Our customers still stack cartons by hand at the end of the line, and they can't find people to do it. I want us to build a palletizing cell: a six-axis collaborative arm with a vacuum gripper, for cartons up to 20 kg, on its own station between two pallets, so that one fills while the other is changed. Plan on 100 cells a year. The usual carton is 400 x 270 x 205 mm. The pallets go up to 1240 x 1380 mm and are 155 high. The arm should reach every place on both, up to 1.6 m above the floor, and stack six cartons a minute.

Floor space is dear. The inner sides of the two pallets may stand 750 mm apart at most, and the station may be 1.9 m long. It should weigh under 500 kg and go on a pallet truck (forks 540 mm over both, 160 wide each, 85 high when lowered). You may drill the customer's floor. Power is one 230 V, 16 A socket. The halls are dusty, 5 to 40 °C, and cartons brush past, so no cable or hose may hang on the arm. The tool face is ISO 9409-1-50-4-M6. An emergency stop must bring the arm to rest without dropping the carton, and we must be able to free somebody who is caught.

Parts and labour should stay under €30,000 a cell, without tooling that only pays at thousands of pieces. We're a machine builder with our own metal shop. The mill's vise takes nothing wider than about 150 mm, and heat treatment of aluminium has to go outside.

**Design reasoning**

**The far bottom corner and the height of the shoulder**

The hardest place is the first layer's outer corner. With the pallet against a guide 327 mm from the centre line, that carton's centre lies 1.54 m from the base axis, and its top is 360 mm above the floor.

The links are 900 and 780 mm. The offsets of the joints put the tool 192 mm to the side of the base axis and 132 mm beyond the first wrist axis. The cups end 229 mm below that axis. With the arm's foot at 1213 mm the shoulder axis is at 1448. The corner then asks for 1397 mm out and 859 down, which is 1640 of the 1680 mm available.

A foot some 70 mm higher would just reach the corner. A foot on the 780 mm deck would put the shoulder housing, which sweeps about 350 mm round the base axis, beside the fourth and fifth layers. A lifting column would solve both, but it adds a seventh drive to the cost. A fixed column it is.

**A narrow station that can't stand free**

Column, narrow cabinet and control tower stand in line on a welded plinth. A separate control cabinet would need floor of its own and a cable across it. The guides' faces are 654 mm apart. Three box runners carry an 8 mm plate, and between them are two fork openings of 224 mm, with their top 103 above the floor.

The levelling feet stand 301 mm either side of the centre, so the weight resists tipping with 383 kg x 9.81 x 0.301 m = 1130 N m. The shoulder's peak torque alone is 1070 N m, and side forces at shoulder height come on top. A wider base would take the pallets' room, so four M12 anchors hold the plinth down on packers.

The column is 160 x 160 x 8 mm tube. Under 1070 N m the plain tube tilts by 0.29 mrad over its 1025 mm, or 0.5 mm at 1.81 m reach; its openings add to that. A 120 mm tube of the same wall would give about 1.3 mm. The pads at its foot and head are faced after welding, since welding pulls them out of flat.

**Torque at each axis**

Carton and hand weigh 23.3 kg. Stretched level, they load the shoulder with 23.3 x 9.81 x 1.81 m = 414 N m. The arm's own weight brings this to about 680 by estimate. The elbow carries 23.3 x 9.81 x 0.91 m = 208 N m, about 300 with the forearm. The first wrist carries 23.3 x 9.81 x 0.132 m = 30 N m with a centred carton.

An 8 N m motor behind a 120:1 strain wave gear, with a quarter taken off for losses, gives 720 N m for base and shoulder. In the same way 3.6 N m gives 324 at the elbow, and 0.8 N m at 100:1 gives 60 in each wrist. Peaks are 1070, 600 and 157 N m. Spring brakes of 10, 4 and 1.2 N m hold 1200, 480 and 120 N m at the outputs before losses.

Planetary gears cost less, but their backlash shows at 1.8 m and they leave little room for a hollow shaft. One crossed roller bearing per joint takes thrust and tilting together. The base's bearing sees about 680 N m on a 114 mm roller circle, to be checked against its maker's rating.

**One joint in three sizes**

All six joints share one layout, so six axes need three sets of drawings, jigs and patterns. Gear, bearing, motor and brake form a cartridge that is built on the bench and enters the housing from its output side.

The housings are sand cast in A356 and treated to T6 outside. Milled from solid, the large one would start as a block of about 21 kg. A die-casting tool won't pay at 200 large, 100 medium and 300 small housings a year. Casting asks for blended junctions, machining stock and a core that opens at three ends. The caps are injection moulded, because screw bosses and ribs come with the shape; 1° of draft and a plain two-part mould keep that tool simple.

The links are aluminium tubes with turned collars, bonded and pinned. At its bored end the 146 mm upper tube has a section modulus of 50.9 cm³, so 1070 N m gives 21 MPa, or about 63 beside a pin hole, against some 95 MPa of fatigue strength. The bond has yet to be tested. Cast links would need two long patterns.

Radial countersunk screws under silicone bands join the pieces. At a large joint 20 M5 screws share 1070 N m / 0.081 m = 13.2 kN, or 660 N each. As a tilting moment it loads the outermost with twice that; the preload to hold this without slip has to be worked out. The shoulder collars and the large gear cases, front plates, motor carriers and output flanges are too wide for the vise, so they are drilled in jigs. Foot, elbow and larger housings need fixtures, still to be designed.

**Wires through the middle**

A hollow shaft runs through every joint. The large one has a 20.9 mm bore inside its liner, for a bundle of 8.6 mm. The wires are gripped at both ends of the shaft, so that they twist there and not at the plugs. Each joint has its own drive board, so only 48 V, a CAN pair and two control rails pass through the arm. With the drives in a central cabinet, the leads of six motors, brakes and encoders would have to twist in the base's shaft. A slide ring and labyrinth guard each running seam, and a foam gasket seals each cap.

**Stopping without letting go**

Three 48 V rails separate the tasks. One feeds the motors. One feeds brakes and gate drivers. The third feeds controllers and gripper and passes no contactor. On a stop the drives brake the arm, and within a second the contactors cut the first two rails. The gripper keeps its vacuum.

It is a bought unit with sixteen 38 mm cups. At 30 kPa they hold 16 x 1134 mm² x 0.03 N/mm² = 544 N, against 196 N for the carton. A button on the tower's back releases the brake of one chosen axis while the motors are dead.

**Building and servicing it**

Plinth, frame, column and tower are welded and coated separately, then bolted together. The electrical panel is fitted out on the bench, goes in through the door opening and is wired there. The arm is built from the foot outward, each harness being plugged as its joint goes on. Bands and caps come after that, then the hand. A covered hole in the column reaches the arm's plug. Under each cap lie the board and encoder.

**Check against the brief**

The model that follows has no safety scanners and no battery yet; both, the checks of output bearings and torque margins and the test of the travel limits hold up its release.

- 20 kg: to be tested. The rated torques cover it by calculation in the wrists, but the output bearings aren't checked yet. At full level stretch the shoulder has only about 6% of its rated torque left and the elbow 7%, so the controller limits acceleration there. Both margins rest on estimates: the arm's weight must be summed and the gears' losses measured before release, and a shortfall needs stronger motors.
- Every place on both pallets: missed in part. The outer corner is met with the usual carton; cartons lower than about 130 mm don't reach it in the first layer. Question to the buyer: are any that low? The base turns through 350°, and the 10° gap lies over the tower. With the range turned back by 45° it would lie over the left pallet's edge, and places there would need the arm folded over its back.
- 1.6 m stack: missed if it is flush with the pallet's inner edge, where the shoulder housing sweeps past above 1.36 m and the elbow can't fold far enough in some layers. Set in by 50 mm the stack is within reach; the clearance is to be tested. Question to the buyer: may stacks stand that far in?
- Six cartons a minute: missed until safety scanners are part of the cell. Two half turns at 120°/s take at least 3 s of the 10, but without a scanner on guard the arm keeps to collaborative speed and is slower. How many scanners it takes, and where they stand so that no stack hides a person from them, has to be worked out. They slow the arm while a pallet is changed, which the test of the pace must include.
- Pallet spacing and length: met, 654 mm of 750 and 1701 mm of 1900 over the guide's nose.
- Mass and forks: met, about 383 kg of 500 by estimate. The forks fit the openings, which span 560 mm and reach 103 up.
- Supply: met, 14.2 + 0.6 = 14.8 A of 16. The battery's charger must make do with the rest.
- Tool face, and no cables outside: met, with four M6 on a 50 mm circle, a 31.5 mm bore and a 6 mm dowel; all wires run inside.
- Dust and temperature: to be tested.
- Carton held through a stop: missed if the mains fail, otherwise to be tested under the hardest braking. The vacuum stays on in an emergency stop, but a loss of mains ends it. A battery must keep the pump running, and an alarm must call somebody to take the carton off before the charge runs out; the battery's size, place and charging are to be worked out.
- Freeing a person: missed with the mains off. With them on, to be tested: a released shoulder or elbow sinks under its load. The battery must also feed release, computer and pendant. The instructions have two helpers hold up the arm before either axis is released, at full stretch with 680 N m / 1.81 m = 376 N at the hand. Over a pallet a prop would have only cartons to stand on.
- €30,000: not costed. Sand castings, shared joint parts, stock tube, laser-cut steel and the fixed column serve it; three cap moulds for 600 caps a year, the scanners and the battery work against it. Whether the moulds pay at such numbers must be worked out; if not, the caps have to be vacuum cast.

The axes have no mechanical end stops, and an overrun can tear the wires. So the safety board's two controllers back up the motion computer with safety-rated limits: they follow each axis by both its code rings, and open the contactors once it is 2° past its range or no longer reported. More than 10° past its end, an axis with 350° of travel reads as if it were at the other end. The controllers therefore store an overrun and its direction, and keep the contactors open, after a restart too, until the axis has been pushed back with its brake released. How far the axis then runs on, and whether the wires bear it, is to be tested.

design.py (build123d, millimetres) builds the pieces and their assembly, and ends with product, the parts list, where each made piece names the folder of its shop programs. Its other words: bodies: what moves as one, the first standing still; joins: how the copies of a body hold; joints: a tree, each at 0 in the pose drawn; stops: copies that meet at the end of a range; couples: gears, screws, belts and cables; order: each copy with the way it comes from, and how far; show: about six seconds of the product at work; stands: false if it is held, hung or bolted down; mounted: what a wall, door or bench holds; beside: lies by the product; yearly: how many are made in a year; spec: the ratings, loads, sizes and flows of such a product; drives: what moves each axis; tools: tool points with their payload; harnesses: wires and cables with their ends, holds and runs, cut to length. Part 1 of 5:

FILE: design.py
"""Collaborative palletizing cell: a six-axis 20 kg arm with a vacuum gripper, on a column, cabinet and control tower."""
from collections import defaultdict, namedtuple
from functools import cache
from math import cos, radians, sin, tan
from types import SimpleNamespace

from build123d import *


# ---------------------------------------------------------------- sizes of the arm
UPPER_ARM, FOREARM = 900, 780  # axis to axis
SWING, LIFT, DROP = -18, 36, -65
SEAM = 1  # running gap between a housing and the piece that it turns
PLAY, TIGHT, BOND = 0.04, 0.02, 0.06  # on the diameter: pilots, pressed seats, bonded seats
GEAR_PLAY, BEARING_PLAY = 0.01, 0.02  # the pilots that centre the gear; the seats of the motor bearings' outer rings
LEAD_IN, SPIGOT_PLAY, BAND_STRETCH = 0.5, 0.1, 0.015  # each band also lies between two shoulders
CROWN_SLOPE = 6  # a cap's top, like its seam, rises toward the branch
CAP_WALL, CAP_DRAFT, GASKET, GASKET_FREE, SLIDE_RING = 2.5, 1, 1.3, 2, 0.8
STOCK, CAST_R, PRINT = 2, 2.5, 40  # castings: machining stock, inside corners, and how far skin and core run past their ends

# A coupling is a spigot in a socket, held by radial countersunk screws that the blue band hides. The socket's lip runs on past its face by
# nose, which puts the screws two diameters from its edge; a pin in a slot of the lip lets it go together one way only
Coupling = namedtuple("Coupling", "d seat spigot depth nose screw length count band")
LARGE_END = Coupling(d=178, seat=175, spigot=162, depth=13, nose=4, screw=5, length=16, count=20, band=2)
MEDIUM_END = Coupling(d=150, seat=148, spigot=138, depth=10.5, nose=3, screw=4, length=12, count=20, band=1.8)
FOREARM_END = Coupling(d=118, seat=116, spigot=106, depth=10.5, nose=3, screw=4, length=12, count=20, band=1.5)
SMALL_END = Coupling(d=100, seat=98, spigot=90, depth=8, nose=3, screw=3, length=10, count=12, band=1.5)
PIN, PIN_L, PIN_PLAY = 3, 8, 0.1  # the pins that clock couplings, tubes and drives
KEY_Z, KEY_OUT, KEY_FLOOR = -2.5, 2, -4.5  # a coupling's pin: from the socket's face, out of the spigot, and the end of its slot


class JointSize(SimpleNamespace):
    """One size of joint. z runs from the housing's output face (0) to the cap; the branch points along +X."""

    __hash__ = object.__hash__

    def __init__(self, **sizes):
        super().__init__(**sizes)
        self.case_d = self.gear_d + 2 * self.lip
        self.cup_z = self.cross_w + 1
        self.clamp_z = self.cup_z + self.boss_t
        self.spline_z = self.cup_z + self.cup_depth
        self.plate_z = self.spline_z + self.gear_w
        self.wave_top = self.plate_z - 0.5
        self.hub_z = min(self.spline_z - 2, self.wave_top - WAVE_WEB - self.wave_screw - 0.5 - self.tube_seal[2])
        self.carrier_z = self.plate_z + self.plate_t
        self.ledge_z = self.carrier_z + self.flange_t
        self.ledge_top = self.ledge_z + self.ledge_t
        self.tie_z = self.ledge_z - 0.5 - self.tie_screw[1]
        self.front_z = self.plate_z + self.seal_w + 1 + SPRING_ROOM
        self.stack_z = self.front_z + self.front[2] + self.collar
        self.back_z = self.stack_z + self.stack + self.overhang + 1
        self.rear_z = self.back_z + self.shoulder
        self.brake_z = self.rear_z + self.rear[2]
        self.ring_z = self.brake_z + self.brake_w + 0.5
        self.output_ring_z = self.ring_z + CODE_T + 1
        self.reader_z = self.output_ring_z + CODE_T + 0.5
        self.board_z = self.reader_z + 7
        self.boss_z = self.board_z + BOARD_T + self.cap_post
        self.lead_r = (self.motor_d + self.air_d) / 4 + 1
        self.rated = round(self.torque * self.ratio * GEAR_YIELD)  # up to the motor's rated speed; above it the field is weakened


BOARD_T, GEAR_YIELD = 1.6, 0.75
BOLTS, CUP_SCREWS, WAVE_SCREWS, WAVE_WEB = 12, 8, 4, 6
TIE_ANGLES, DRIVE_PIN_ANGLE, CUP_PIN_ANGLES = (105, 285), 165, (22.5, 157.5)  # two screws tie a drive together on the bench
PLATE_ANGLES, PILLAR_ANGLES, RIB_ANGLES = (15, 195), (45, 135, 225, 315), (25, 115, 245, 335)
BRAKE_ANGLES, READER_ANGLES = (0, 120, 240), (60, 160, 300)
GRIP_W, GRIP_SQUEEZE, LINER_WALL = 6, 1.6, 0.5
READER_T, BUSH_L, BUSH_TIGHT, BUSH_PLAY = 2, 3, 0.05, 0.2  # pressed in, the tail bush keeps 0.14 of its play
SPRING_ROOM, SPRING_FREE = 1, 1.6  # the wave washer before the motor's front bearing presses with 124 N, in the wrists with 48 N
RETAINER_T, RETAINER_GROOVE, RETAINER_GAP = 1, 1.05, 3  # the ring that holds the motor shaft in its rear bearing
CODE_T, CODE_PLAY = 3.5, 0.02  # the encoder's rings slide onto their seats
SET_SCREW, SET_SCREW_L, SET_HOLE, SET_ANGLE = 2, 5, 1.2, 200  # a cone point in a cross hole puts each ring back where it was calibrated
SPREADER_T, GAP_PAD, PAD_GAP = 5, (15, 12, 1), 0.8  # a bridge's heat goes through board, gap pad, spreader and two bars into the housing
BAR_ANGLES, BAR_SCREW = (68, 112), 5
THERMISTOR_HOLE = 3.5
SHRINK_FIT = 0.0014  # of the stator's diameter; the carrier's growth takes half of it at 80 C

# Outer sizes on each first line
LARGE = JointSize(
    name="Large", d=180, wall=7, axis=108, branch=119, height=219, rim=164, slope=24, crown=18, blend=12, end=LARGE_END,
    gear=45, ratio=120, gear_d=155, gear_w=19, teeth_d=114.3, cup_depth=31, bolt_pcd=140, bolt=6, bolt_l=90, lip=4,
    boss_d=72, boss_bore=32, boss_t=8, boss_pcd=54, cup_screw=10, cup_screw_l=50, clamp_t=11, web=8,
    cross_bore=76, cross_pitch=114, cross_w=22, roller=9, ring_pcd=90, ring_screw=6, ring_screw_l=20, ring_screws=12,
    plate_t=6, flange_t=6, ledge_t=13, seal_w=4, front=(45, 55, 6), rear=(40, 52, 7), collar=2, shoulder=1, groove=38.7, spring=(54.6, 50.6, 0.5, 6),
    motor_d=115, air_d=87, rotor_bore=72, stack=36, overhang=5, can_d=123, lead_hole=10,
    shaft_bore=28, wave_bore=32, wave_pcd=38.5, wave_screw=3, wave_screw_l=12, tube_d=25, tube_wall=1.5,
    tube_seal=(26, 47, 7), output_seal=(114, 124, 4), tie_screw=(5, 70), cup_pin=(4, 24),
    brake_d=88, brake_w=20, hub_bore=38, hub_flats=35, post_r=52, code_bore=32, code_d=58,
    cap_post=23, arch=37, notch=57, notch_w=26, ledge_d=160, bar=(30, 15), bar_screw_l=90,
    spreader=((24, 18), (42, 38), (42, 80)), plug_slot=(26, 18), pads=((21.5, 44), (0, 25.5)), pad_screws=((19, 24), (34, 46)),
    sockets=dict(branch=(29, 0), shaft=(-58, 0), motor=(0, 41), encoder=(-7, -42), thermistor=(4, -42), brake=(12, -42)),
    signals=dict(branch=(36, -17.5), shaft=(-48, -17.5)),
    torque=8, rpm=1500, holds=10, peak=1070, speed=120, phase_amps=23, motor_plug="Mega-Fit", motor_pins="U V W U V W", motor_wire="AWG14")
MEDIUM = JointSize(
    name="Medium", d=152, wall=5, axis=77, branch=99, height=169, rim=140, slope=13, crown=16, blend=10, end=MEDIUM_END,
    gear=40, ratio=120, gear_d=135, gear_w=17, teeth_d=101.6, cup_depth=29, bolt_pcd=120, bolt=5, bolt_l=80, lip=2.5,
    boss_d=64, boss_bore=32, boss_t=7, boss_pcd=50, cup_screw=8, cup_screw_l=40, clamp_t=9, web=7,
    cross_bore=68, cross_pitch=99, cross_w=16, roller=7, ring_pcd=80, ring_screw=5, ring_screw_l=16, ring_screws=12,
    plate_t=5, flange_t=7, ledge_t=11, seal_w=4, front=(45, 55, 6), rear=(40, 52, 7), collar=1, shoulder=1, groove=38.7, spring=(54.6, 50.6, 0.5, 6),
    motor_d=102, air_d=78, rotor_bore=64, stack=20, overhang=4, can_d=107, lead_hole=8,
    shaft_bore=28, wave_bore=32, wave_pcd=38.5, wave_screw=3, wave_screw_l=12, tube_d=25, tube_wall=1.5,
    tube_seal=(26, 47, 7), output_seal=(99, 107, 2.5), tie_screw=(4, 65), cup_pin=(4, 20),
    brake_d=80, brake_w=14, hub_bore=38, hub_flats=35, post_r=44.5, code_bore=32, code_d=58,
    cap_post=14, arch=22, notch=50, notch_w=26, ledge_d=136, bar=(25, 12), bar_screw_l=70,
    spreader=((26, 15), (43, 27), (43, 35), (36, 40), (36, 70)), plug_slot=(38, 11), pads=((27, 34), (0, 22)), pad_screws=((19, 19.5), (38.5, 31)),
    sockets=dict(branch=(21, 0), shaft=(-42, 0), motor=(0, 34), encoder=(-7, -36), thermistor=(4, -36), brake=(12, -36)),
    signals=dict(branch=(28, -17.5)),
    torque=3.6, rpm=2200, holds=4, peak=600, speed=120, phase_amps=15, motor_plug="VH", motor_pins="U U U V V V W W W", motor_wire="AWG18")
SMALL = JointSize(
    name="Small", d=102, wall=4.5, axis=64, branch=67, height=138, rim=97, slope=24, crown=13, blend=6, end=SMALL_END,
    gear=25, ratio=100, gear_d=85, gear_w=10, teeth_d=63.5, cup_depth=22, bolt_pcd=75, bolt=4, bolt_l=60, lip=2.5,
    boss_d=40, boss_bore=20, boss_t=4, boss_pcd=30, cup_screw=5, cup_screw_l=30, clamp_t=7, web=5,
    cross_bore=42, cross_pitch=60, cross_w=13, roller=4, ring_pcd=49, ring_screw=3, ring_screw_l=12, ring_screws=8,
    plate_t=4, flange_t=6, ledge_t=9, seal_w=4, front=(30, 37, 4), rear=(25, 32, 4), collar=1, shoulder=2, groove=24.2, spring=(36.6, 33.8, 0.35, 5),
    motor_d=60, air_d=42, rotor_bore=33, stack=16, overhang=4, can_d=65, lead_hole=5.5,
    shaft_bore=17, wave_bore=20, wave_pcd=25, wave_screw=2.5, wave_screw_l=10, tube_d=15, tube_wall=1,
    tube_seal=(16, 32, 7), output_seal=(60, 66, 3), tie_screw=(3, 50), cup_pin=(3, 16),
    brake_d=45, brake_w=14, hub_bore=23, hub_flats=21, post_r=26, code_bore=20, code_d=40,
    cap_post=10, arch=0, notch=32, notch_w=22, ledge_d=85, bar=None,
    sockets=dict(branch=(15, 0), shaft=(-34.5, 0), motor=(0, 22), encoder=(-7, -22), thermistor=(3, -22), brake=(11, -22)), signals={},
    torque=0.8, rpm=3000, holds=1.2, peak=157, speed=180, phase_amps=5, motor_plug="lying VH", motor_pins="W W V V U U", motor_wire="AWG22")
# Up to the elbow the bus has four 20 A contacts a pole, and a plug of its own for the signals; from there on four 6 A contacts a pole
BUS_VOLTS, BUS_PINS, SIGNAL_PINS = 48, "+48V +48V +48V +48V GND GND GND GND", "LOGIC CANH SAFE CANL"
WRIST_PINS = "+48V +48V +48V +48V LOGIC CANH GND GND GND GND SAFE CANL"
BUS_PEGS = dict(bus=(3, 10.05, 8.55), signals=(1.7, 8.43, 1.25), wrist=(1.7, 8.43, 6.25))  # of the lying Mega-Fit and Nano-Fit headers: d, x and y from the pins
ENCODER_PINS, BRAKE_PINS, THERMISTOR_PINS = "+5V GND SCK MISO CS_MOTOR CS_OUTPUT", "HOLD BRAKE", "WINDING GND"
BUS_AMPS = (50, 50, 33, 15, 11, 5.5)  # motor current into each joint from the base out: shoulder and elbow at their ratings together take 43 A
TOOL_AMPS, LOGIC_AMPS, SAFE_AMPS = 1.5, 0.03, 0.2  # into the tool board; into one joint's controller and encoder; into its brake and gate drivers
WRIST_FUSE = BUS_AMPS[3]
BUNDLES = {"Large": 8.6, "Medium": 5.4, "Small": 5.4, "Tool": 2.8}  # across the bus in each hollow shaft

FOOT_D, FOOT_H, FOOT_PCD, FOOT_FLOOR, FOOT_WEB = 240, 126, 210, 16, (70, 80)
FOOT_PIN, FOOT_PIN_L, FOOT_PIN_ANGLES = 8, 24, (0, 120)  # two dowels put the arm back where it was taught
BASE_SOCKET, BASE_SOCKET_L = 40, 16  # its thread
FOOT_SLOT_H = 10  # the first of them lies in a slot that is open at the rim
POCKET_R, POCKET_FLARE, FOOT_ANGLES = 11, 36, range(30, 390, 60)
ELBOW_OFFSET, ELBOW_REACH, ELBOW_WALL = 90, 99, 5  # its two faces, from where J3's axis meets the forearm's
ELBOW_ROWS = [((75, 100), (-75, 100), 150), ((75, 88), (-75, 88), 150), ((75, 78), (-75, 72), 150), ((75.5, 72), (-70, 36), 148),
              ((77, 67), (-52, -2), 143), ((79, 63), (-20, -32), 135), ((82, 60), (24, -51), 126), ((86, 59), (68, -58.5), 119),
              ((96, 59), (94, -59), 118), ((109, 59), (109, -59), 118)]  # inner point (x, z), outer point, width

Collar = namedtuple("Collar", "end band length tube_d tube_wall key", defaults=[0])  # key: the angle of its coupling's pin
SHOULDER_COLLAR = Collar(LARGE_END, band=24, length=66, tube_d=146, tube_wall=4)
UPPER_COLLAR = Collar(MEDIUM_END, band=22, length=30, tube_d=146, tube_wall=4)
ELBOW_COLLAR = Collar(FOREARM_END, band=17, length=48, tube_d=96, tube_wall=3)
WRIST_COLLAR = Collar(SMALL_END, band=17, length=28, tube_d=96, tube_wall=3, key=180)
COLLAR_STUB, TUBE_BOND = 30, 0.3  # bonded length inside the tube, and the glue gap
TUBE_SKIM, TUBE_PIN_Z = 1.5, 10  # a tube's ends are bored so much wider than it is extruded, and pinned so far in
GUIDE_FOAM, GUIDE_SLIT = 8, 1  # a slit foam disc goes over the bus and into each collar
UPPER_TUBE = UPPER_ARM - LARGE.branch - MEDIUM.branch - SHOULDER_COLLAR.length - UPPER_COLLAR.length
FORE_TUBE = FOREARM - ELBOW_REACH - SMALL.branch - ELBOW_COLLAR.length - WRIST_COLLAR.length

TOOL_H, TOOL_FLOOR = 30, 9
ISO_PCD, ISO_BORE, ISO_ANGLES = 50, 31.5, (45, 135, 225, 315)  # ISO 9409-1-50-4-M6, with its 6 mm dowel hole
TOOL_BOARD_D, TOOL_POST_R, TOOL_POST_ANGLES, TOOL_SPACER = 76, 33.5, (0, 110, 250), 3
TOOL_SOCKETS = dict(bus=((0, 0), "LOGIC GND CANH CANL"), gripper=((0, 7), "+24V GND CANH CANL"), sensor=((0, -8), "SENSOR GND CANH CANL"))
SENSOR_D, SENSOR_H, ADAPTER_D, ADAPTER_H = 98, 33, 63, 28
SENSOR_DOWEL, GRIPPER_DOWEL, DOWEL_OUT = 200, 135, 5  # the angles of the adapter's two dowels, and how far a dowel stands out
GRIPPER_L, GRIPPER_W, GRIPPER_R, GRIPPER_LID, GRIPPER_H = 250, 168, 20, 6, 40
CUP_D, CUP_H, CUP_PITCH = 38, 27, (71, 44)
CARTON = (270, 400, 205)
PALLET, PALLET_AT, STACK_AT = (1240, 1380, 155), (960, -80), (935, 5)

# ---------------------------------------------------------------- sizes of the station
PLINTH_W, PLINTH_FRONT, PLINTH_REAR, PLINTH_T = 650, -880, 745, 8
FLOOR_GAP, RUNNER_H, RUNNER_WALL, FORK_T = 5, 120, 5, 5
UNDER = FLOOR_GAP + RUNNER_H
TOP = UNDER + PLINTH_T
PLINTH_Y, RUNNER_L = (PLINTH_FRONT + PLINTH_REAR) / 2, PLINTH_REAR - PLINTH_FRONT - 2 * (FORK_T + 2)
RUNNER_X, FORK_X, FORK_TOP, PORT_Z = 301, (56, 280), 103, 70
LEVEL_Y, LEVEL_TOP = RUNNER_L / 2 - 15, TOP + 11  # the levelling feet's studs come up through the plinth, where they are turned and locked
LEVELLERS = [(x, PLINTH_Y + y) for x in (-RUNNER_X, RUNNER_X) for y in (-LEVEL_Y, LEVEL_Y)]
GUIDE_T, GUIDE_SCREWS = 6, range(-760, 501, 140)
PALLET_STOP, PALLET_STOP_W = PALLET_AT[1] + PALLET[1] / 2, 80  # each guide's rear end is bent out to stop the pallet
ANCHOR_Y, ANCHOR_TOP = (-410, 660), TOP + 20  # four M12 anchors hold the plinth down on packers
ANCHORS = [(x, y) for x in (-RUNNER_X, RUNNER_X) for y in ANCHOR_Y]
SENSOR_Y, SENSOR_Z, SENSOR_L = PALLET_STOP - 50, 110, 50  # in the side runners, facing a pallet's rear corner under its deck
SENSOR_WAY = 105  # the hole by which each sensor's cable rises into the cabinet

DECK, DECK_T, DECK_W, DECK_SPLIT, CABINET_REAR, CABINET_R = 780, 3, 374, -65, 730, 75
SHEET, BEND_R = 1.5, 2
MOUNT = 1213  # the arm's mounting face
COLUMN, COLUMN_WALL, COLUMN_R, PAD, PAD_T, HEAD_D, HEAD_T = 160, 8, 16, 280, 20, 285, 15
COLUMN_Z = TOP + 2 * PAD_T
COLUMN_L = MOUNT - HEAD_T - COLUMN_Z
SLOT_W, SLOT_R, SLOT_Z, DUCT_DEPTH = 64, 8, (784, 1192), 30
CABLE_HOLE, GROMMET_BORE, CABLE_Z = 40, 32, 230
HAND_HOLE, HAND_HOLE_Z, COVER_T = (100, 120, 20), MOUNT - 100, 3  # in the column's back, to reach the arm's plug
COVER_SCREWS = [(x, z) for x in (-54, 54) for z in (-68, 68)]
PAD_SCREWS = [(x, y) for x in (-115, 0, 115) for y in (-115, 0, 115) if x or y]
COLLAR_SCREWS = [(a * x, b * y) for x, y in ((58, 105), (105, 58)) for a in (-1, 1) for b in (-1, 1)]

TOWER_X, TOWER_FRONT, TOWER_BACK, TOWER_R, TOWER_SEAM = 288, -876, -635, 45, 1140
JAMB_X, CHEEK_X, LEDGE_Z = 180, 197, 1164.5
SLOPE, FOLD_Y, FOLD_Z, PLATE_T, LID_T = 41, -683, 1368, 3, 4  # the underside of the button plates
PLATE_X, PLATE_DOWN, PLATE_BACK, BUTTON_X = 300, 270, 53, 242.5
BUTTON_S, LAMP_S, PLATE_SCREWS = -185, -85, ((0, -238), (-30, -27), (30, -27))  # along the slope, from the fold
PLATE_PLUG_Y, PLUG_D = FOLD_Y + 28, 25  # a blanking plug between two screws on each plate's level end
TRAY_DEPTH, CRADLE_X, CRADLE_T, CRADLE_SCREWS = 70, 120, 20, (-190, -90)
CRADLE_TOP, PENDANT_CABLE_D = -5, 7  # the cradles reach up behind the stop button, so that a blow on it doesn't tip the pendant
PEGS, PEG_W, PEG_H, PEG_LEAN = (-190, -50), 14, 14, 25  # they lean down the slope into pockets in the pendant's back, and hook it
PENDANT, PENDANT_AT, SCREEN, PENDANT_CABLE = (300, 230, 37), (0, -107, -25), (250, 182), (-70, -195)
DOOR_X, DOOR_Z, HINGE_Z, LOCK_X, LOCK_Z = 178, (137, 1160), (228, 643, 1056), 115, (231, 1058)
HINGE_AT = (-179, TOWER_FRONT - 6)
DOOR_EDGE, JAMB_EDGE = 16, 20  # the depth of their return flanges
DOOR_STOP, DOOR_STOP_Z, BUFFER_T = (9, 60, 3), (320, 970), 1  # the door shuts against them
PULL, DOOR_PULL, SIDE_PULL_Z = (94, 38), (130, 644), 663
LIGHT_W, LIGHT_L, LIGHT_Z = 22, 430, 742
FLOOR_T, FLOOR_EDGE, FLOOR_WASHER_T = 4, 20, 2  # the tower's screws stand so close to its walls that their wide washers reach to the welds
FLOOR_SCREWS = [(side * x, TOWER_BACK - SHEET - FLOOR_EDGE - y) for side in (-1, 1)
                for x, y in ((170, 0), *((TOWER_X - FLOOR_EDGE, y) for y in (0, 100, 165)))]
TRAY_NOTCH = (20, 6)
MAIN_SWITCH_AT, MAIN_SWITCH_BODY, MAIN_SWITCH_PITCH, HANDLE_T = (-745, 880), (58, 50), 48, 6  # in the tower's left side

# The cabinet's frame of 40 x 30 tube
RAIL_W, RAIL_H, RAIL_WALL, RAIL_X, RAIL_Y = 40, 30, 4, 165, (TOWER_BACK + 1, 654)
POST_Y, CROSS_Y, END_RAIL_Y = (-515, -200, 296, 611), (-600, 160, 611), CABINET_REAR - SHEET - 20
FRAME_SCREW_Y, FRAME_WASHER_T = (-570, -250, 245, 520), 1.6
FRAME_SCREWS = [(side * RAIL_X, y) for side in (-1, 1) for y in FRAME_SCREW_Y]
DECK_SCREW_Y, CROSS_SCREW_X, END_SCREW_X = (-590, -105, -25, 621), 53, 69
PANEL_Y, PANEL_Z, PANEL_SCREW_Z = (-530, 626), (151, 763), (176, 736)

# The electrical panel in the tower: (x, z) of each unit, and its width, height and depth
PANEL_FACE, PANEL_W, PANEL_SPAN, PANEL_T = TOWER_BACK - 2 * SHEET - 19, 340, (290, 1110), 4
PANEL_POSTS = [(x, z) for x in (-155, 155) for z in (305, 1095)]
UNITS = dict(supply=((-75, 465), (127, 280, 41)), chopper=((85, 450), (80, 170, 45)), computer=((0, 860), (180, 90, 50)))
DIN_Z, DIN_L = 715, 300
DIN_UNITS = dict(breaker=(-115, (36, 84, 70)), small_supply=(-65, (40, 90, 100)), bus_breaker=(-18, (18, 84, 70)), fuses=(10, (36, 80, 70)),
                 first=(60, (45, 80, 85)), second=(112, (45, 80, 85)))
DIN_FRONT, DIN_STEP = 45, 15  # the front of a rail unit, DIN 43880, and how far it stands before the terminals
SHIELD_X, SHIELD_SPAN, SHIELD_H, SHIELD_T = (-145, 170), (190, 965), 60, 3  # keeps fingers and the pendant's cable off the power wiring
SHIELD_POSTS = [(x, z) for x in (-125, 125) for z in (298, 950)]
SAFETY_BOARD, SAFETY_Z = (220, 100), 1025
SAFETY_POSTS = [(x, y) for x in (-104, 0, 104) for y in (-44, 44)]
SAFETY_SOCKETS = {"power": ((-62, -36), "+24V GND"),
                  "computer": ((-25, -36), "+24V GND CANH CANL TX+ TX- RX+ RX-"),
                  "pendant": ((-26, 36), "+24V GND FEED_A LOOP_A FEED_B LOOP_B ENABLE_A ENABLE_B TX+ TX- RX+ RX-"),
                  "first": ((28, -36), "DELAYED_A COIL_A AUX MIRROR_A"), "second": ((58, -36), "DELAYED_B COIL_B AUX MIRROR_B"),
                  "fan": ((24, 36), "AUX GND"), "release": ((98, -26), "AUX RELEASE"),
                  "left light": ((-88, 36), "AUX BAR_L"), "right light": ((88, 36), "AUX BAR_R"),
                  "left plate": ((-66, 36), "AUX BUTTON_L AUX LAMP_L"), "right plate": ((66, 36), "AUX BUTTON_R AUX LAMP_R"),
                  "left sensor": ((-88, -36), "AUX GND PALLET_L"), "right sensor": ((88, -36), "AUX GND PALLET_R"),
                  "guard": ((92, 14), "FEED_A GUARD_A FEED_B GUARD_B CLEAR_A CLEAR_B AUX GND"),
                  "line stop": ((92, -14), "LOOP_A STOP_A LOOP_B STOP_B OUT_A BACK_A OUT_B BACK_B")}
FAN_Z, FAN_PITCH, GLAND_AT, WINDOW = 1195, 105, (-228, 230), (260, 110, 215)
LINE_SOCKET_AT = (235, 860)  # takes the conveyor's carton sensor and gives its run signal
RELEASE_AT = (235, 935)  # the button that lifts a brake while the motors are dead
STOP_SOCKETS = {"guard": (235, SAFETY_Z + 18), "line stop": (235, SAFETY_Z - 18)}  # for scanner or light curtain; for the line's emergency stops
EARTH_SCREWS = dict(cord=(-150, 850), supplies=(-155, 645), tower=(-150, 1010), door=(-155, 590), plinth=(15, 310), arm=(42, 305),
                    drive=(32, 580), control=(-20, 795))
EARTH_STUDS = dict(tower=(-245, 1010), door=(-140, 420), plinth=(15, -570))  # each on its own sheet
EARTH_LUG_T, LOCK_WASHER_T, STUD_FLANGE, STUD_L = 1, 0.9, 0.8, 10


# ---------------------------------------------------------------- features that many pieces share
Bore = namedtuple("Bore", "at d depth tap sink blind", defaults=(False, 0, False))  # at: on the face, its z out of the metal
PITCH = {2: 0.4, 2.5: 0.45, 3: 0.5, 4: 0.7, 5: 0.8, 6: 1, 8: 1.25, 10: 1.5, 12: 1.75}
CLEAR = {2.5: 2.9, 3: 3.4, 4: 4.5, 5: 5.5, 6: 6.6, 8: 9, 10: 11, 12: 14}
BELOW, ABOVE = (Align.CENTER, Align.CENTER, Align.MAX), (Align.CENTER, Align.CENTER, Align.MIN)
X, Y, Z = Vector(1, 0, 0), Vector(0, 1, 0), Vector(0, 0, 1)
FLIP = Rot(180, 0, 0)
DESK = Pos(0, FOLD_Y, FOLD_Z) * Rot(SLOPE, 0, 0)  # y runs up the slope of the button plates


def facing(origin, z_dir, x_dir=None):
    """A place whose z points along z_dir."""
    return Location(Plane(origin, x_dir or (Y if abs(Vector(z_dir).X) > 0.9 else X), z_dir))


def around(radius, angles, z, down=False):
    """Places on a circle; angles is a list, or a count of even steps."""
    angles = [360 * k / angles for k in range(angles)] if isinstance(angles, int) else angles
    return [Rot(0, 0, a) * Pos(radius, 0, z) * (FLIP if down else Rot()) for a in angles]


def half_section(profile):
    """The half section of a turned piece from corners (diameter, z), (diameter, z, chamfer) or (diameter, z, 0, radius)."""
    with BuildSketch() as section:
        with BuildLine():
            Polyline(*[(p[0] / 2, p[1]) for p in profile], close=True)
        make_face()
        for d, z, *edge in profile:
            if edge:
                corner = section.vertices().sort_by_distance((d / 2, z, 0))[0]
                chamfer(corner, edge[0]) if edge[0] else fillet(corner, edge[1])
    return section.sketch.face()


def turn(profile, at=Pos(), mode=Mode.ADD):
    revolve(at * (Plane.XZ * half_section(profile)), Axis.Z.located(at), mode=mode)


def ring(outer, inner, z0, z1, at=Pos(), mode=Mode.ADD):
    turn([(inner, z0), (outer, z0), (outer, z1), (inner, z1)], at, mode)


def block(x, y, z, mode=Mode.ADD):
    """A box between the pairs x, y and z."""
    with Locations((sum(x) / 2, sum(y) / 2, sum(z) / 2)):
        Box(*(abs(b - a) for a, b in (x, y, z)), mode=mode)


def hexagon(flats, z0, z1, mode=Mode.ADD):
    with BuildSketch(Plane.XY.offset(z0)) as sketch:
        RegularPolygon(flats / 2, 6, major_radius=False)
    extrude(sketch.sketch, z1 - z0, mode=mode)


def drill(bores):
    """Plain, countersunk and tapped holes; under a blind thread the tap drill goes three pitches on."""
    kinds = defaultdict(list)
    for bore in bores:
        kinds[bore[1:]].append(bore.at)
    for (d, depth, tap, sink, blind), places in kinds.items():
        mouth = [(0, 1.2), (sink + 2.4, 1.2), (d, (d - sink) / 2)] if sink else [(0, 0), (d, 0)]
        floor = [(0, -depth - 0.3 * d * blind)]
        if blind and tap:
            core, end = d - PITCH[d], depth + 3 * PITCH[d]
            floor = [(core, -depth), (core, -end), (0, -end - 0.3 * core)]
        cutter = turned([*mouth, (d, -depth), *floor])
        with Locations(*places):
            add(cutter, mode=Mode.SUBTRACT)


def turned(profile, bores=()):
    with BuildPart() as piece:
        turn(profile)
        drill(bores)
    return piece.part


def folded(plane, corners, thickness, span):
    """Sheet bent along a line of corners (u, v) or (u, v, inside radius); the metal lies to the left of the line."""
    points = [Vector(*c[:2]) for c in corners]
    ways = [(b - a).normalized() for a, b in zip(points, points[1:])]
    lefts = [Z.cross(w) for w in (ways[0], *ways, ways[-1])]
    inner = [p + (a + b) * (thickness / (1 + a.dot(b))) for p, a, b in zip(points, lefts, lefts[1:])]
    with BuildSketch() as section:
        with BuildLine():
            Polyline(*points, *inner[::-1], close=True)
        make_face()
        for k, corner in enumerate(corners[1:-1], 1):
            pair = (inner[k], points[k]) if ways[k - 1].cross(ways[k]).Z > 0 else (points[k], inner[k])
            for point, radius in zip(pair, (corner[2], corner[2] + thickness)):
                fillet(section.vertices().sort_by_distance(point)[0], radius)
    extrude(plane.offset(span[0]) * section.sketch, span[1] - span[0], dir=plane.z_dir)


# ---------------------------------------------------------------- couplings
def radial(end, d, z):
    """The places of a coupling's screws on the diameter d."""
    return [Rot(0, 0, 360 * (k + 0.5) / end.count) * Pos(d / 2, 0, z) * Rot(0, 90, 0) for k in range(end.count)]


def socket_bores(end, at):
    wall = (end.seat - end.spigot) / 2
    return [Bore(at * p, CLEAR[end.screw], wall + 0.5, sink=2.24 * end.screw + 0.4) for p in radial(end, end.seat, -end.depth / 2)]


def spigot_bore(end):
    """The inside of a spigot: its wall takes the whole thread of the radial screws."""
    return end.seat - 2 * end.length - 2


def key_place(end, face, angle=0):
    """Where the pin leaves a spigot whose socket has its face at the height face."""
    return Rot(0, 0, angle) * Pos(end.spigot / 2, 0, face + KEY_Z) * Rot(0, 90, 0)


def spigot_bores(end, face, key=0, blind=False):
    wall = (end.spigot - spigot_bore(end)) / 2 + 0.5
    return ([Bore(p, end.screw, wall, tap=True, blind=blind) for p in radial(end, end.spigot, face - end.depth / 2)]
            + [Bore(key_place(end, face, key), PIN, wall, blind=blind)])


def cut_key_slot(end, at):
    with Locations(at):
        block((end.spigot / 2 - 1, end.seat / 2 + 1), (-(PIN + PIN_PLAY) / 2, (PIN + PIN_PLAY) / 2), (KEY_FLOOR, end.nose), Mode.SUBTRACT)


def cut_socket(end, at):
    """Lip, band seat and bore of a cast socket whose z points out of it."""
    turn([(0, -end.depth), (end.spigot, -end.depth), (end.spigot, end.nose - LEAD_IN), (end.spigot + 2 * LEAD_IN, end.nose), (end.seat, end.nose),
          (end.seat, -end.depth), (end.d + 6, -end.depth), (end.d + 6, PRINT + 1), (0, PRINT + 1)], at, Mode.SUBTRACT)
    cut_key_slot(end, at)


def socket_corners(end, z, d):
    """The same socket on a turned piece d across, from the band's shoulder to the floor of the bore."""
    return [(d, z - end.depth), (end.seat, z - end.depth), (end.seat, z + end.nose), (end.spigot, z + end.nose, LEAD_IN), (end.spigot, z - end.depth)]


def skirt_bore(end):
    """The recess in a housing's output face in which the lip turns; the two make a labyrinth."""
    return end.seat + 1


def band_section(end):
    """Outer diameter and wall. The band is drawn slack, so its bore lies inside the seat that stretches it"""
    return end.seat + 2 * end.band, round(end.band + end.seat * BAND_STRETCH / 2, 2)


def make_band(end, width):
    return make_tube(*band_section(end), width)


def make_slide_ring(end):
    """PTFE ring that floats in the running gap, at the end of the lip"""
    with BuildPart() as washer:
        ring(skirt_bore(end) - 0.4, end.spigot + 2 * KEY_OUT + 0.6, 0, SLIDE_RING)
    return washer.part


# ---------------------------------------------------------------- joint housings and caps
def branch_place(j):
    return facing((j.branch, 0, j.axis), X, Z)


def rim_plane(j, lift=0):
    return Plane(Pos(0, 0, j.rim) * Rot(0, -j.slope, 0)).offset(lift)


def rim_top(j):
    return j.rim + j.d / 2 * tan(radians(j.slope))


@cache
def housing_skin(j):
    """Barrel and branch, blended, before their ends are cut."""
    with BuildPart() as skin:
        with Locations(Pos(0, 0, -PRINT) * Rot(0, 0, 180)):
            Cylinder(j.d / 2, rim_top(j) + 2 * PRINT, align=ABOVE)
        with Locations(facing((0, 0, j.axis), X, -Z)):
            Cylinder(j.end.d / 2, j.branch + PRINT, align=ABOVE)
        fillet(skin.edges().filter_by(GeomType.BSPLINE), j.blend)
    return skin.part


@cache
def housing_room(j):
    """What the sand core leaves open."""
    bore, side, neck = j.d - 2 * j.wall, j.end.d - 2 * j.wall - 4, j.end.spigot - 8
    front, ledge = j.case_d + 1 - 1.5 * STOCK, j.can_d - 2 * STOCK
    low, high, top = j.ledge_z - STOCK, j.ledge_top + STOCK, rim_top(j) + PRINT
    with BuildPart() as room:
        turn([(0, -j.branch), (side, -j.branch), (side, -j.end.depth - 8), (neck, -j.end.depth - 3), (neck, PRINT), (0, PRINT)], branch_place(j))
        ring(bore + 2, 0, low, high, Rot(0, 0, 180), Mode.SUBTRACT)
        turn([(0, -PRINT), (front, -PRINT), (front, low, 0, CAST_R), (ledge, low), (ledge, high), (bore, high, 0, CAST_R), (bore, top), (0, top)], Rot(0, 0, 180))
    return room.part


def bar_places(j, z=0):
    return around(j.bolt_pcd / 2, BAR_ANGLES if j.bar else [], z)


def housing_bores(j):
    return ([Bore(p, j.bolt, j.ledge_t, tap=True) for p in around(j.bolt_pcd / 2, BOLTS, j.ledge_z, down=True)]
            + [Bore(p, 3, j.ledge_t, tap=True) for p in around(j.bolt_pcd / 2, PILLAR_ANGLES, j.ledge_top)]
            + [Bore(p, BAR_SCREW, j.ledge_t, tap=True) for p in bar_places(j, j.ledge_top)]
            + [Bore(p, PIN + PIN_PLAY, j.ledge_t) for p in around(j.bolt_pcd / 2, [DRIVE_PIN_ANGLE], j.ledge_z, down=True)]
            + socket_bores(j.end, branch_place(j)))


def make_housing(j):
    with BuildPart() as housing:
        add(housing_skin(j))
        add(housing_room(j), mode=Mode.SUBTRACT)
        split(bisect_by=Plane.XY, keep=Keep.TOP)
        split(bisect_by=rim_plane(j), keep=Keep.BOTTOM)
        bore, spot, skirt, nose = j.case_d + 1, j.ledge_d, skirt_bore(j.end), j.end.nose
        turn([(0, 0), (skirt, 0), (skirt, nose), (bore + 2 * LEAD_IN, nose), (bore, nose + LEAD_IN), (bore, j.ledge_z), (j.can_d, j.ledge_z),
              (j.can_d, j.ledge_top), (spot, j.ledge_top), (spot, j.ledge_top + 2 * STOCK), (0, j.ledge_top + 2 * STOCK)], Rot(0, 0, 180), Mode.SUBTRACT)
        cut_socket(j.end, branch_place(j))
        drill(housing_bores(j))
    return housing.part


def tapered(d, z, low, high, sense=1):
    """The profile of a moulded round that is d across at z and narrows upward (1) or downward (-1)."""
    slope = 2 * sense * tan(radians(CAP_DRAFT))
    return [(0, low), (d - slope * (low - z), low), (d - slope * (high - z), high), (0, high)]


def cap_body(j, inset, lift):
    """The cap's outer form made smaller by inset, from lift above the housing's rim."""
    with BuildPart() as body:
        turn(tapered(j.d - 2 * inset, j.rim, 0, j.height + j.d))
        split(bisect_by=Plane(Pos(0, 0, j.height - inset) * Rot(0, -CROWN_SLOPE, 0)), keep=Keep.BOTTOM)
        fillet(body.faces().sort_by(Axis.Z)[-1].edges(), j.crown - inset)
        split(bisect_by=rim_plane(j, lift), keep=Keep.TOP)
    return body.part


def cap_wells(j):
    """The room for the heads of the cap's screws."""
    floor = j.boss_z + CAP_WALL
    return [place * turned(tapered(6.4, floor, floor, j.height + j.d / 8, -1)) for place in around(j.bolt_pcd / 2, PILLAR_ANGLES, 0)]


def cap_ribs(j):
    """Four screw bosses, and four ribs whose toes centre the cap in the housing"""
    toe = j.d / 2 - j.wall - 0.8
    with BuildPart() as ribs:
        for place in around(j.bolt_pcd / 2, PILLAR_ANGLES, 0):
            turn(tapered(9.6, j.boss_z, j.boss_z, j.height + j.d, -1), place)
        for angle in RIB_ANGLES:
            seat = j.rim + toe * cos(radians(angle)) * tan(radians(j.slope))
            for inner, outer, z, t in ((toe - 2.5, toe, seat - 2, 1.3), (toe - 1, j.d / 2, seat + 6, 1.2)):
                with BuildSketch(Rot(0, 0, angle) * Pos((inner + outer) / 2, 0, z)):
                    Rectangle(outer - inner, t)
                extrude(amount=j.d / 2, taper=-CAP_DRAFT)
        add(cap_body(j, CAP_WALL / 2, -10), mode=Mode.INTERSECT)
    return ribs.part


def make_cap(j):
    with BuildPart() as cap:
        add(cap_body(j, 0, GASKET))
        add(cap_body(j, CAP_WALL, -1), mode=Mode.SUBTRACT)
        add(cap_ribs(j))
        add(cap_wells(j), mode=Mode.SUBTRACT)
        drill([Bore(p, CLEAR[3], CAP_WALL) for p in around(j.bolt_pcd / 2, PILLAR_ANGLES, j.boss_z + CAP_WALL)])
    return cap.part


def make_gasket(j):
    """Closed-cell EPDM foam on the slanted rim, at its free thickness; the cap squeezes it by a third."""
    stretch = 1 / cos(radians(j.slope))
    with BuildPart() as gasket:
        with BuildSketch():
            for r, mode in ((j.d / 2 - 0.6, Mode.ADD), (j.d / 2 - j.wall + 0.2, Mode.SUBTRACT)):
                Ellipse(r * stretch, r, mode=mode)
        extrude(amount=GASKET_FREE)
    return gasket.part


# ---------------------------------------------------------------- turned pieces of a drive
def bolt_bores(j, z, depth, tap=False):
    """For the bolts that hold a drive in its housing, and for its two tie screws; tap: these end here."""
    tie = j.tie_screw[0]
    return ([Bore(p, CLEAR[j.bolt], depth) for p in around(j.bolt_pcd / 2, BOLTS, z, down=True)]
            + [Bore(p, tie if tap else CLEAR[tie], depth, tap) for p in around(j.bolt_pcd / 2, TIE_ANGLES, z, down=True)])


def cup_pins(j, z, down=False):
    """Two dowels are pressed into the flexspline, and clock the clamp and the output flange."""
    return around(j.boss_d / 2 - 4, CUP_PIN_ANGLES, z, down)


def grip_d(j):
    return j.tube_d + 1


def flange_pilots(j):
    """Diameter, start and end of the two pilots, which are ground in one setting."""
    return (j.cross_bore - GEAR_PLAY, 0, j.cup_z), (j.boss_bore - GEAR_PLAY, j.cup_z, j.cup_z + 2)


def output_flange_profile(j, stock=0):
    front, land, way = -SEAM - j.end.depth, j.cross_pitch - j.roller, j.tube_d - 2 * j.tube_wall
    outer, dish, lead = j.end.spigot - SPIGOT_PLAY, spigot_bore(j.end), LEAD_IN + stock
    boss, pilot = (d + 2 * stock for d, _, _ in flange_pilots(j))
    return [(dish, front, LEAD_IN), (outer, front, LEAD_IN), (outer, -0.4), (land, -0.4), (land, 0), (boss, 0), (boss, j.cup_z, lead),
            (pilot, j.cup_z), (pilot, j.cup_z + 2, lead), (way, j.cup_z + 2, LEAD_IN), (way, GRIP_W), (grip_d(j), GRIP_W),
            (grip_d(j), -j.web, 2), (dish, -j.web)]


def output_flange_bores(j):
    return ([Bore(p, CLEAR[j.cup_screw], j.web + j.cup_z) for p in around(j.boss_pcd / 2, CUP_SCREWS, j.cup_z)]
            + [Bore(p, CLEAR[j.ring_screw], j.web) for p in around(j.ring_pcd / 2, j.ring_screws, 0)]
            + [Bore(p, j.cup_pin[0] + PIN_PLAY, j.web + j.cup_z) for p in cup_pins(j, j.cup_z)]
            + spigot_bores(j.end, -SEAM, blind=True))


def make_output_flange(j):
    return turned(output_flange_profile(j), output_flange_bores(j))


def gear_case_profile(j):
    """Centres the crossed roller bearing in front and the circular spline behind."""
    front, back, bore = j.cross_w - 4, j.spline_z + 4, round(j.teeth_d + 3)
    return [(j.gear_d, front, LEAD_IN), (j.case_d, front, LEAD_IN), (j.case_d, back, LEAD_IN), (j.gear_d, back, LEAD_IN),
            (j.gear_d, j.spline_z), (bore, j.spline_z), (bore, j.cross_w), (j.gear_d, j.cross_w)]


def gear_case_bores(j):
    return bolt_bores(j, j.cross_w, j.spline_z - j.cross_w)


def make_gear_case(j):
    return turned(gear_case_profile(j), gear_case_bores(j))


def stator_seat(j):
    return round(j.motor_d * (1 - SHRINK_FIT), 2)


def front_plate_profile(j):
    """Carries the shaft seal, between gear and motor; the front bearing slides in it on a wave washer."""
    seat, seal, top, front, pilot = j.front[1] + BEARING_PLAY, j.front[1] - TIGHT, j.front_z + j.front[2], j.plate_z - 3, stator_seat(j) - PLAY / 2
    floor, neck = j.front_z - SPRING_ROOM, j.spring[1] - 0.6
    return [(j.gear_d, front, LEAD_IN), (j.case_d, front, LEAD_IN), (j.case_d, j.carrier_z), (pilot, j.carrier_z), (pilot, j.carrier_z + 2, LEAD_IN),
            (seal + 5, j.carrier_z + 2), (seal + 5, top), (seat, top, 0.3), (seat, floor), (neck, floor), (neck, floor - 1),
            (seal, floor - 1), (seal, j.plate_z, LEAD_IN), (j.gear_d, j.plate_z)]


def front_plate_bores(j):
    return bolt_bores(j, j.plate_z, j.plate_t) + [Bore(p, CLEAR[3], j.plate_t, sink=7.12) for p in around(j.bolt_pcd / 2, PLATE_ANGLES, j.plate_z, down=True)]


def make_front_plate(j):
    return turned(front_plate_profile(j), front_plate_bores(j))


def rear_neck(j):
    return j.rear[1] - 3


def motor_carrier_profile(j):
    """The stator is shrunk in against its rim; in the closed end the brake clamps the rear bearing against a shoulder."""
    bore, can, seat, rim = stator_seat(j), j.can_d - 0.2, j.rear[1] + BEARING_PLAY, j.stack_z + j.stack
    return [(bore, j.carrier_z, LEAD_IN), (j.case_d, j.carrier_z), (j.case_d, j.ledge_z, LEAD_IN), (can, j.ledge_z), (can, j.brake_z, 1),
            (seat, j.brake_z, 0.3), (seat, j.rear_z), (rear_neck(j), j.rear_z), (rear_neck(j), j.back_z), (j.motor_d - 1.4, j.back_z),
            (j.motor_d - 1.4, rim), (bore, rim)]


def motor_carrier_bores(j):
    wall = j.brake_z - j.back_z
    return (bolt_bores(j, j.carrier_z, j.flange_t, tap=True)
            + [Bore(p, PIN, j.flange_t) for p in around(j.bolt_pcd / 2, [DRIVE_PIN_ANGLE], j.carrier_z, down=True)]
            + [Bore(p, 3, j.flange_t, tap=True) for p in around(j.bolt_pcd / 2, PLATE_ANGLES, j.carrier_z, down=True)]
            + [Bore(p, 3, wall, tap=True) for p in around(j.post_r, BRAKE_ANGLES + READER_ANGLES, j.brake_z)]
            + [Bore(Pos(0, j.lead_r - 0.5, j.brake_z), j.lead_hole, wall), Bore(Pos(0, 0.5 - j.lead_r, j.brake_z), THERMISTOR_HOLE, wall)])


def make_motor_carrier(j):
    return turned(motor_carrier_profile(j), motor_carrier_bores(j))


def journals(j):
    """Diameter, start and end of the ground seats of wave generator and bearings; the seal runs on the front bearing's."""
    return ((j.wave_bore - GEAR_PLAY, j.wave_top - 4, j.wave_top), (j.front[0] + 0.01, j.wave_top, j.front_z + j.front[2]),
            (j.rear[0] + 0.01, j.rear_z, j.brake_z + 3.5))


def retainer_groove(j):
    """Diameter, from and to."""
    return j.groove, j.brake_z, j.brake_z + RETAINER_GROOVE


def set_screw_place(d, z=0):
    """On the diameter d of a code ring whose front face lies at z."""
    return Rot(0, 0, SET_ANGLE) * Pos(d / 2, 0, z + CODE_T / 2) * Rot(0, 90, 0)


def motor_shaft_profile(j, stock=0):
    """stock: what turning leaves on the journals, a side."""
    (pilot, start, _), (front, _, shoulder), (rear, _, tail) = ((d + 2 * stock, *ends) for d, *ends in journals(j))
    rotor, lead, end, hub, code = j.rotor_bore - BOND, 0.4 + stock, j.ring_z + CODE_T, j.hub_bore - 0.1, j.code_bore - CODE_PLAY
    rim = j.stack_z + j.stack
    return [(j.shaft_bore, start, 0.3), (pilot, start, lead), (pilot, j.wave_top), (front, j.wave_top, lead), (front, shoulder),
            (j.front[0] + 2, shoulder), (j.front[0] + 2, j.stack_z), (rotor, j.stack_z), (rotor, rim), (j.rotor_bore + 3, rim),
            (j.rotor_bore + 3, rim + 1.5), (j.rear[0] + 2, rim + 1.5), (j.rear[0] + 2, j.rear_z), (rear, j.rear_z), (rear, tail, lead),
            (hub, tail), (hub, j.ring_z, 0.3), (code, j.ring_z), (code, end, 0.3), (j.shaft_bore, end, 0.3)]


def motor_shaft_bores(j):
    return ([Bore(p, j.wave_screw, j.wave_screw_l - 5, tap=True, blind=True) for p in around(j.wave_pcd / 2, WAVE_SCREWS, j.wave_top, down=True)]
            + [Bore(set_screw_place(j.code_bore, j.ring_z), SET_HOLE, (j.code_bore - j.shaft_bore) / 2 + 0.2)])


FLAT_L = 8.5  # two flats drive the brake disc


def make_motor_shaft(j):
    with BuildPart() as shaft:
        turn(motor_shaft_profile(j))
        ring(j.rear[1], *retainer_groove(j), mode=Mode.SUBTRACT)
        drill(motor_shaft_bores(j))
        for side in (-1, 1):
            block((-j.hub_bore, j.hub_bore), (side * (j.hub_flats / 2 - 0.05), side * j.hub_bore), (j.ring_z - FLAT_L, j.ring_z), Mode.SUBTRACT)
    return shaft.part


def cup_clamp_profile(j):
    top, pilot, seat, way = j.clamp_z + j.clamp_t, j.boss_bore - PLAY, j.tube_d - TIGHT, j.tube_d - 2 * j.tube_wall
    return [(way, j.clamp_z - 1.5, LEAD_IN), (pilot, j.clamp_z - 1.5, LEAD_IN), (pilot, j.clamp_z), (j.boss_d, j.clamp_z, LEAD_IN),
            (j.boss_d, top, LEAD_IN), (seat, top, LEAD_IN), (seat, j.clamp_z), (way, j.clamp_z)]


def cup_clamp_bores(j):
    return ([Bore(p, j.cup_screw, j.clamp_t, tap=True) for p in around(j.boss_pcd / 2, CUP_SCREWS, j.clamp_z, down=True)]
            + [Bore(p, j.cup_pin[0] + PIN_PLAY, j.clamp_t) for p in cup_pins(j, j.clamp_z, down=True)])


def make_cup_clamp(j):
    return turned(cup_clamp_profile(j), cup_clamp_bores(j))


def cable_tube_seats(j):
    """Diameter, start and end: the end in the clamp, the body on which the seal runs, and the end for code ring and tail bush."""
    front, rear = j.clamp_z + j.clamp_t + 1, j.output_ring_z - 0.5
    return (j.tube_d, j.clamp_z, front), (j.tube_seal[0], front, rear), (j.tube_d, rear, j.reader_z + BUSH_L + 0.5)

def cable_tube_profile(j, stock=0):
    """The tube goes through its seal tail first: the 14 degree ramp at that end opens the lip."""
    (end, start, front), (body, _, rear), (_, _, tail) = ((d + 2 * stock, *ends) for d, *ends in cable_tube_seats(j))
    way, lead = j.tube_d - 2 * j.tube_wall, 0.3 + stock
    front, rear = front + 4 * stock, rear - 4 * stock  # the ramps are not ground
    return [(way, start), (end, start, lead), (end, front), (body, front + 2), (body, rear - 2), (end, rear), (end, tail, lead), (way, tail)]


def cable_tube_bores(j):
    return [Bore(set_screw_place(j.tube_d, j.output_ring_z), SET_HOLE, j.tube_wall + 0.2)]


def make_cable_tube(j):
    return turned(cable_tube_profile(j), cable_tube_bores(j))


def liner_size(j):
    """Lines output flange, clamp and cable tube, and stands out of the tube's end: the twisting wires touch no steel."""
    return j.tube_d - 2 * j.tube_wall - 0.1, LINER_WALL, j.reader_z + BUSH_L + 1.5 - GRIP_W


def make_tube(d, wall, length):
    with BuildPart() as tube:
        ring(d, d - 2 * wall, 0, length)
    return tube.part


def both_sides(points):
    """The points, and back again their mirror images across x = 0."""
    return [*points, *[(-x, y) for x, y in points[::-1] if x]]


def bus_sockets(j):
    """The kind and the place of each header of the bus."""
    return ({name: ("bus" if name in j.signals else "wrist", j.sockets[name]) for name in ("shaft", "branch")}
            | {name + " signals": ("signals", at) for name, at in j.signals.items()})


def make_drive_board(j):
    """Notches pass the bus (+X), the motor's leads and the heat bars (+Y), and the leads of brake and encoder (-Y)."""
    with BuildPart() as board:
        with BuildSketch():
            Circle(j.bolt_pcd / 2 + 4.5)
            Circle(j.tube_d / 2, mode=Mode.SUBTRACT)
            with Locations(*around(j.notch + 20, (0, 90, 270), 0)):
                RectangleRounded(40, j.notch_w, 3, mode=Mode.SUBTRACT)
            with Locations(*around(j.bolt_pcd / 2, PILLAR_ANGLES, 0)):
                Circle(1.6, mode=Mode.SUBTRACT)
            if j.motor_plug == "Mega-Fit":  # the header's two pegs
                with Locations(*[(x, j.sockets["motor"][1] - 3.2) for x in (-10.9, 10.9)]):
                    Circle(1.5, mode=Mode.SUBTRACT)
            for kind, (x, y) in bus_sockets(j).values():
                d, dx, dy = BUS_PEGS[kind]
                with Locations((x + dx, y - dy), (x + dx, y + dy)):
                    Circle(d / 2, mode=Mode.SUBTRACT)
            if j.bar:
                with Locations(*bar_places(j)):
                    RectangleRounded(j.bar[1] + 2, j.bar[0] + 2, 1.5, mode=Mode.SUBTRACT)
                with Locations(*both_sides(j.pad_screws)):
                    Circle(1.6, mode=Mode.SUBTRACT)
        extrude(amount=BOARD_T)
    return board.part


def spreader_bores(j):
    return through(both_sides(j.pad_screws), 3, SPREADER_T, True) + [Bore(p, CLEAR[BAR_SCREW], SPREADER_T) for p in bar_places(j, SPREADER_T)]


def make_heat_spreader(j):
    """Lies over the three bridges and round the motor's plug, on the two heat bars."""
    with BuildPart() as spreader:
        with BuildSketch() as outline:
            Polygon(*both_sides(j.spreader), align=None)
            Circle((j.bolt_pcd + j.bar[1]) / 2, mode=Mode.INTERSECT)
            with Locations(j.sockets["motor"]):
                Rectangle(*j.plug_slot, mode=Mode.SUBTRACT)
                Rectangle(j.notch_w, j.d, align=(Align.CENTER, Align.MIN), mode=Mode.SUBTRACT)
            fillet(outline.vertices(), 1.5)
        extrude(amount=SPREADER_T)
        drill(spreader_bores(j))
    return spreader.part


def bar_length(j):
    return j.board_z + BOARD_T + PAD_GAP - j.ledge_top


def heat_bar_bores(j):
    """Drilled half way from each end."""
    return [Bore(at, CLEAR[BAR_SCREW], bar_length(j) / 2 + 1) for at in (Pos(0, 0, bar_length(j)), Pos() * FLIP)]


def make_heat_bar(j):
    with BuildPart() as bar:
        Box(j.bar[1], j.bar[0], bar_length(j), align=ABOVE)
        drill(heat_bar_bores(j))
    return bar.part


# ---------------------------------------------------------------- bought pieces of a drive
def make_circular_spline(j):
    bore, outer = j.teeth_d + 0.2, j.gear_d - GEAR_PLAY  # the fine teeth are drawn smooth
    return turned([(bore, j.spline_z), (outer, j.spline_z, 1), (outer, j.plate_z, 1), (bore, j.plate_z)], bolt_bores(j, j.spline_z, j.gear_w))


def make_flexspline(j):
    outer, z = j.teeth_d - 0.6, j.cup_z
    profile = [(j.boss_bore, z, LEAD_IN), (j.boss_d, z), (j.boss_d, z + 0.5), (outer, z + 0.5, 0, 3), (outer, j.wave_top), (outer - 2, j.wave_top),
               (outer - 2, z + 1.5, 0, 2), (j.boss_d, z + 1.5), (j.boss_d, j.clamp_z), (j.boss_bore, j.clamp_z, LEAD_IN)]
    return turned(profile, [Bore(p, CLEAR[j.cup_screw], j.boss_t) for p in around(j.boss_pcd / 2, CUP_SCREWS, j.clamp_z)]
                  + [Bore(p, j.cup_pin[0], j.boss_t) for p in cup_pins(j, j.clamp_z)])


def make_wave_generator(j):
    """The oval cam with its thin ball bearing, screwed to the end of the motor shaft; it is drawn round and in one piece"""
    outer, race, web, (_, seat, seal_w) = j.teeth_d - 3, 0.82 * j.teeth_d, j.wave_top - WAVE_WEB, j.tube_seal
    hub = [(seat - 2, web), (seat - 2, j.hub_z + seal_w), (seat - TIGHT, j.hub_z + seal_w), (seat - TIGHT, j.hub_z, LEAD_IN), (seat + 6, j.hub_z), (seat + 6, j.spline_z)]
    profile = [*hub, (race - 4, j.spline_z), (race - 4, j.spline_z + 2), (race + 4, j.spline_z + 2), (race + 4, j.spline_z),
               (outer, j.spline_z, LEAD_IN), (outer, j.wave_top), (j.wave_bore, j.wave_top, LEAD_IN), (j.wave_bore, web)]
    return turned(profile, [Bore(p, CLEAR[j.wave_screw], WAVE_WEB) for p in around(j.wave_pcd / 2, WAVE_SCREWS, j.wave_top)])


def make_crossed_outer_ring(j):
    inner, outer, mid, vee, (_, seat, seal_w) = j.cross_pitch + 0.1, j.gear_d - GEAR_PLAY, j.cross_w / 2, 0.7 * j.roller, j.output_seal
    profile = [(inner, seal_w), (seat - TIGHT, seal_w), (seat - TIGHT, 0), (outer, 0, 1), (outer, j.cross_w, 1), (inner, j.cross_w),
               (inner, mid + vee), (inner + 2 * vee, mid), (inner, mid - vee)]
    heads = [Bore(p, 1.5 * d + 1.6, depth) for d, depth, angles in ((j.bolt, j.bolt + 0.4, BOLTS), (j.tie_screw[0], j.tie_z, TIE_ANGLES))
             for p in around(j.bolt_pcd / 2, angles, 0, down=True)]
    return turned(profile, bolt_bores(j, 0, j.cross_w) + heads)


def make_crossed_inner_ring(j):
    outer, mid, vee = j.cross_pitch, j.cross_w / 2, 0.7 * j.roller  # the row of rollers is drawn as one ridge
    profile = [(j.cross_bore, 0, 0.6), (outer, 0), (outer, mid - vee), (outer + 2 * vee, mid), (outer, mid + vee), (outer, j.cross_w), (j.cross_bore, j.cross_w, 0.6)]
    return turned(profile, [Bore(p, j.ring_screw, j.cross_w) for p in around(j.ring_pcd / 2, j.ring_screws, j.cross_w)])


def make_bearing_ring(size, outer):
    bore, d, width = size
    mid, ball = (bore + d) / 2, (d - bore) / 8  # the row of balls is drawn as one ridge
    race, side = (mid + 0.1, d) if outer else (mid, bore)
    return turned([(side, 0, LEAD_IN), (side, width, LEAD_IN), (race, width), (race, width / 2 + ball), (race + 1.6 * ball, width / 2), (race, width / 2 - ball), (race, 0)])


def make_lip_seal(bore, d, w):
    """Its open side, at z = 0, faces the grease."""
    return turned([(d - 2, 0), (d, 0), (d, w, LEAD_IN), (bore + 1.5, w), (bore, 1), (bore + 2, 0.5), (bore + 3, w - 1), (d - 2, w - 1)])


def make_shaft_seal(j):
    return make_lip_seal(*j.front[:2], j.seal_w)


def make_wave_washer(j):
    """Drawn at its free height."""
    outer, inner, t, waves = j.spring
    mid, rise, angles = (SPRING_ROOM - t) / 2, (SPRING_FREE - t) / 2, [radians(45 * k / waves) for k in range(8 * waves)]
    rims = [Spline(*[(d / 2 * cos(a), d / 2 * sin(a), mid + rise * cos(waves * a)) for a in angles], periodic=True) for d in (outer, inner)]
    with BuildPart() as washer:
        add(Solid.extrude(Face.make_surface_from_curves(*(rim.edge() for rim in rims)), Z * t))
    return washer.part


def make_retaining_ring(j):
    """One open turn of flat wire, without lugs."""
    with BuildPart() as retainer:
        ring(1.1 * j.rear[0], j.groove, 0, RETAINER_T)
        with Locations((j.rear[0] / 2, 0, 0)):
            Box(j.rear[0] / 2, RETAINER_GAP, RETAINER_T, align=ABOVE, mode=Mode.SUBTRACT)
    return retainer.part


def make_stator(j):
    low, high, outer, inner = j.stack_z, j.stack_z + j.stack, j.motor_d - 3.4, j.air_d + 2.6
    with BuildPart() as stator:
        turn([(j.air_d, low), (inner, low), (inner, low - j.overhang, 1), (outer, low - j.overhang, 1), (outer, low), (j.motor_d, low), (j.motor_d, high, 0.3),
              (outer, high), (outer, high + j.overhang, 1), (inner, high + j.overhang, 1), (inner, high), (j.air_d, high)])
        with Locations(*around(j.air_d / 2, 18, low)):
            Box(2, 1.2, j.stack, align=ABOVE, mode=Mode.SUBTRACT)  # slot mouths
    return stator.part


def make_rotor(j):
    with BuildPart() as rotor:
        turn([(j.rotor_bore, j.stack_z), (j.air_d - 1.2, j.stack_z), (j.air_d - 1.2, j.stack_z + j.stack), (j.rotor_bore, j.stack_z + j.stack, LEAD_IN)])
        with Locations(*around(j.air_d / 2, 20, j.stack_z)):
            Box(4, 0.6, j.stack, align=ABOVE, mode=Mode.SUBTRACT)  # between the magnets
    return rotor.part


def make_brake(j):
    """Coil, armature and cover plate, with three ears; its back bears on the rear bearing's outer ring."""
    top, bore = j.brake_z + j.brake_w, rear_neck(j)
    with BuildPart() as brake:
        with BuildSketch(Plane.XY.offset(j.brake_z)):
            with Locations(*around(j.post_r - 4, BRAKE_ANGLES, 0)):
                SlotCenterToCenter(8, 7)
        extrude(amount=3)
        turn([(bore, j.brake_z), (j.brake_d, j.brake_z), (j.brake_d, top, LEAD_IN), (bore, top), (bore, top - 2), (j.brake_d - 3, top - 2), (j.brake_d - 3, top - 5), (bore, top - 5)])
        drill([Bore(p, CLEAR[3], 3) for p in around(j.post_r, BRAKE_ANGLES, j.brake_z + 3)])
    return brake.part


def make_brake_disc(j):
    top = j.brake_z + j.brake_w
    with BuildPart() as disc:
        ring(j.hub_bore + 4, 0, top - 7, top)
        ring(j.brake_d - 5, 0, top - 4.9, top - 2.1)
        with BuildSketch(Plane.XY.offset(top)):
            Circle(j.hub_bore / 2)
            Rectangle(j.hub_bore, j.hub_flats, mode=Mode.INTERSECT)
        extrude(amount=-7, mode=Mode.SUBTRACT)
    return disc.part


def code_rings(j):
    """Outer diameter and bore of the encoder's two rings."""
    return {"motor": (j.code_d, j.code_bore), "output": (j.code_d - 12, j.tube_d + CODE_PLAY)}
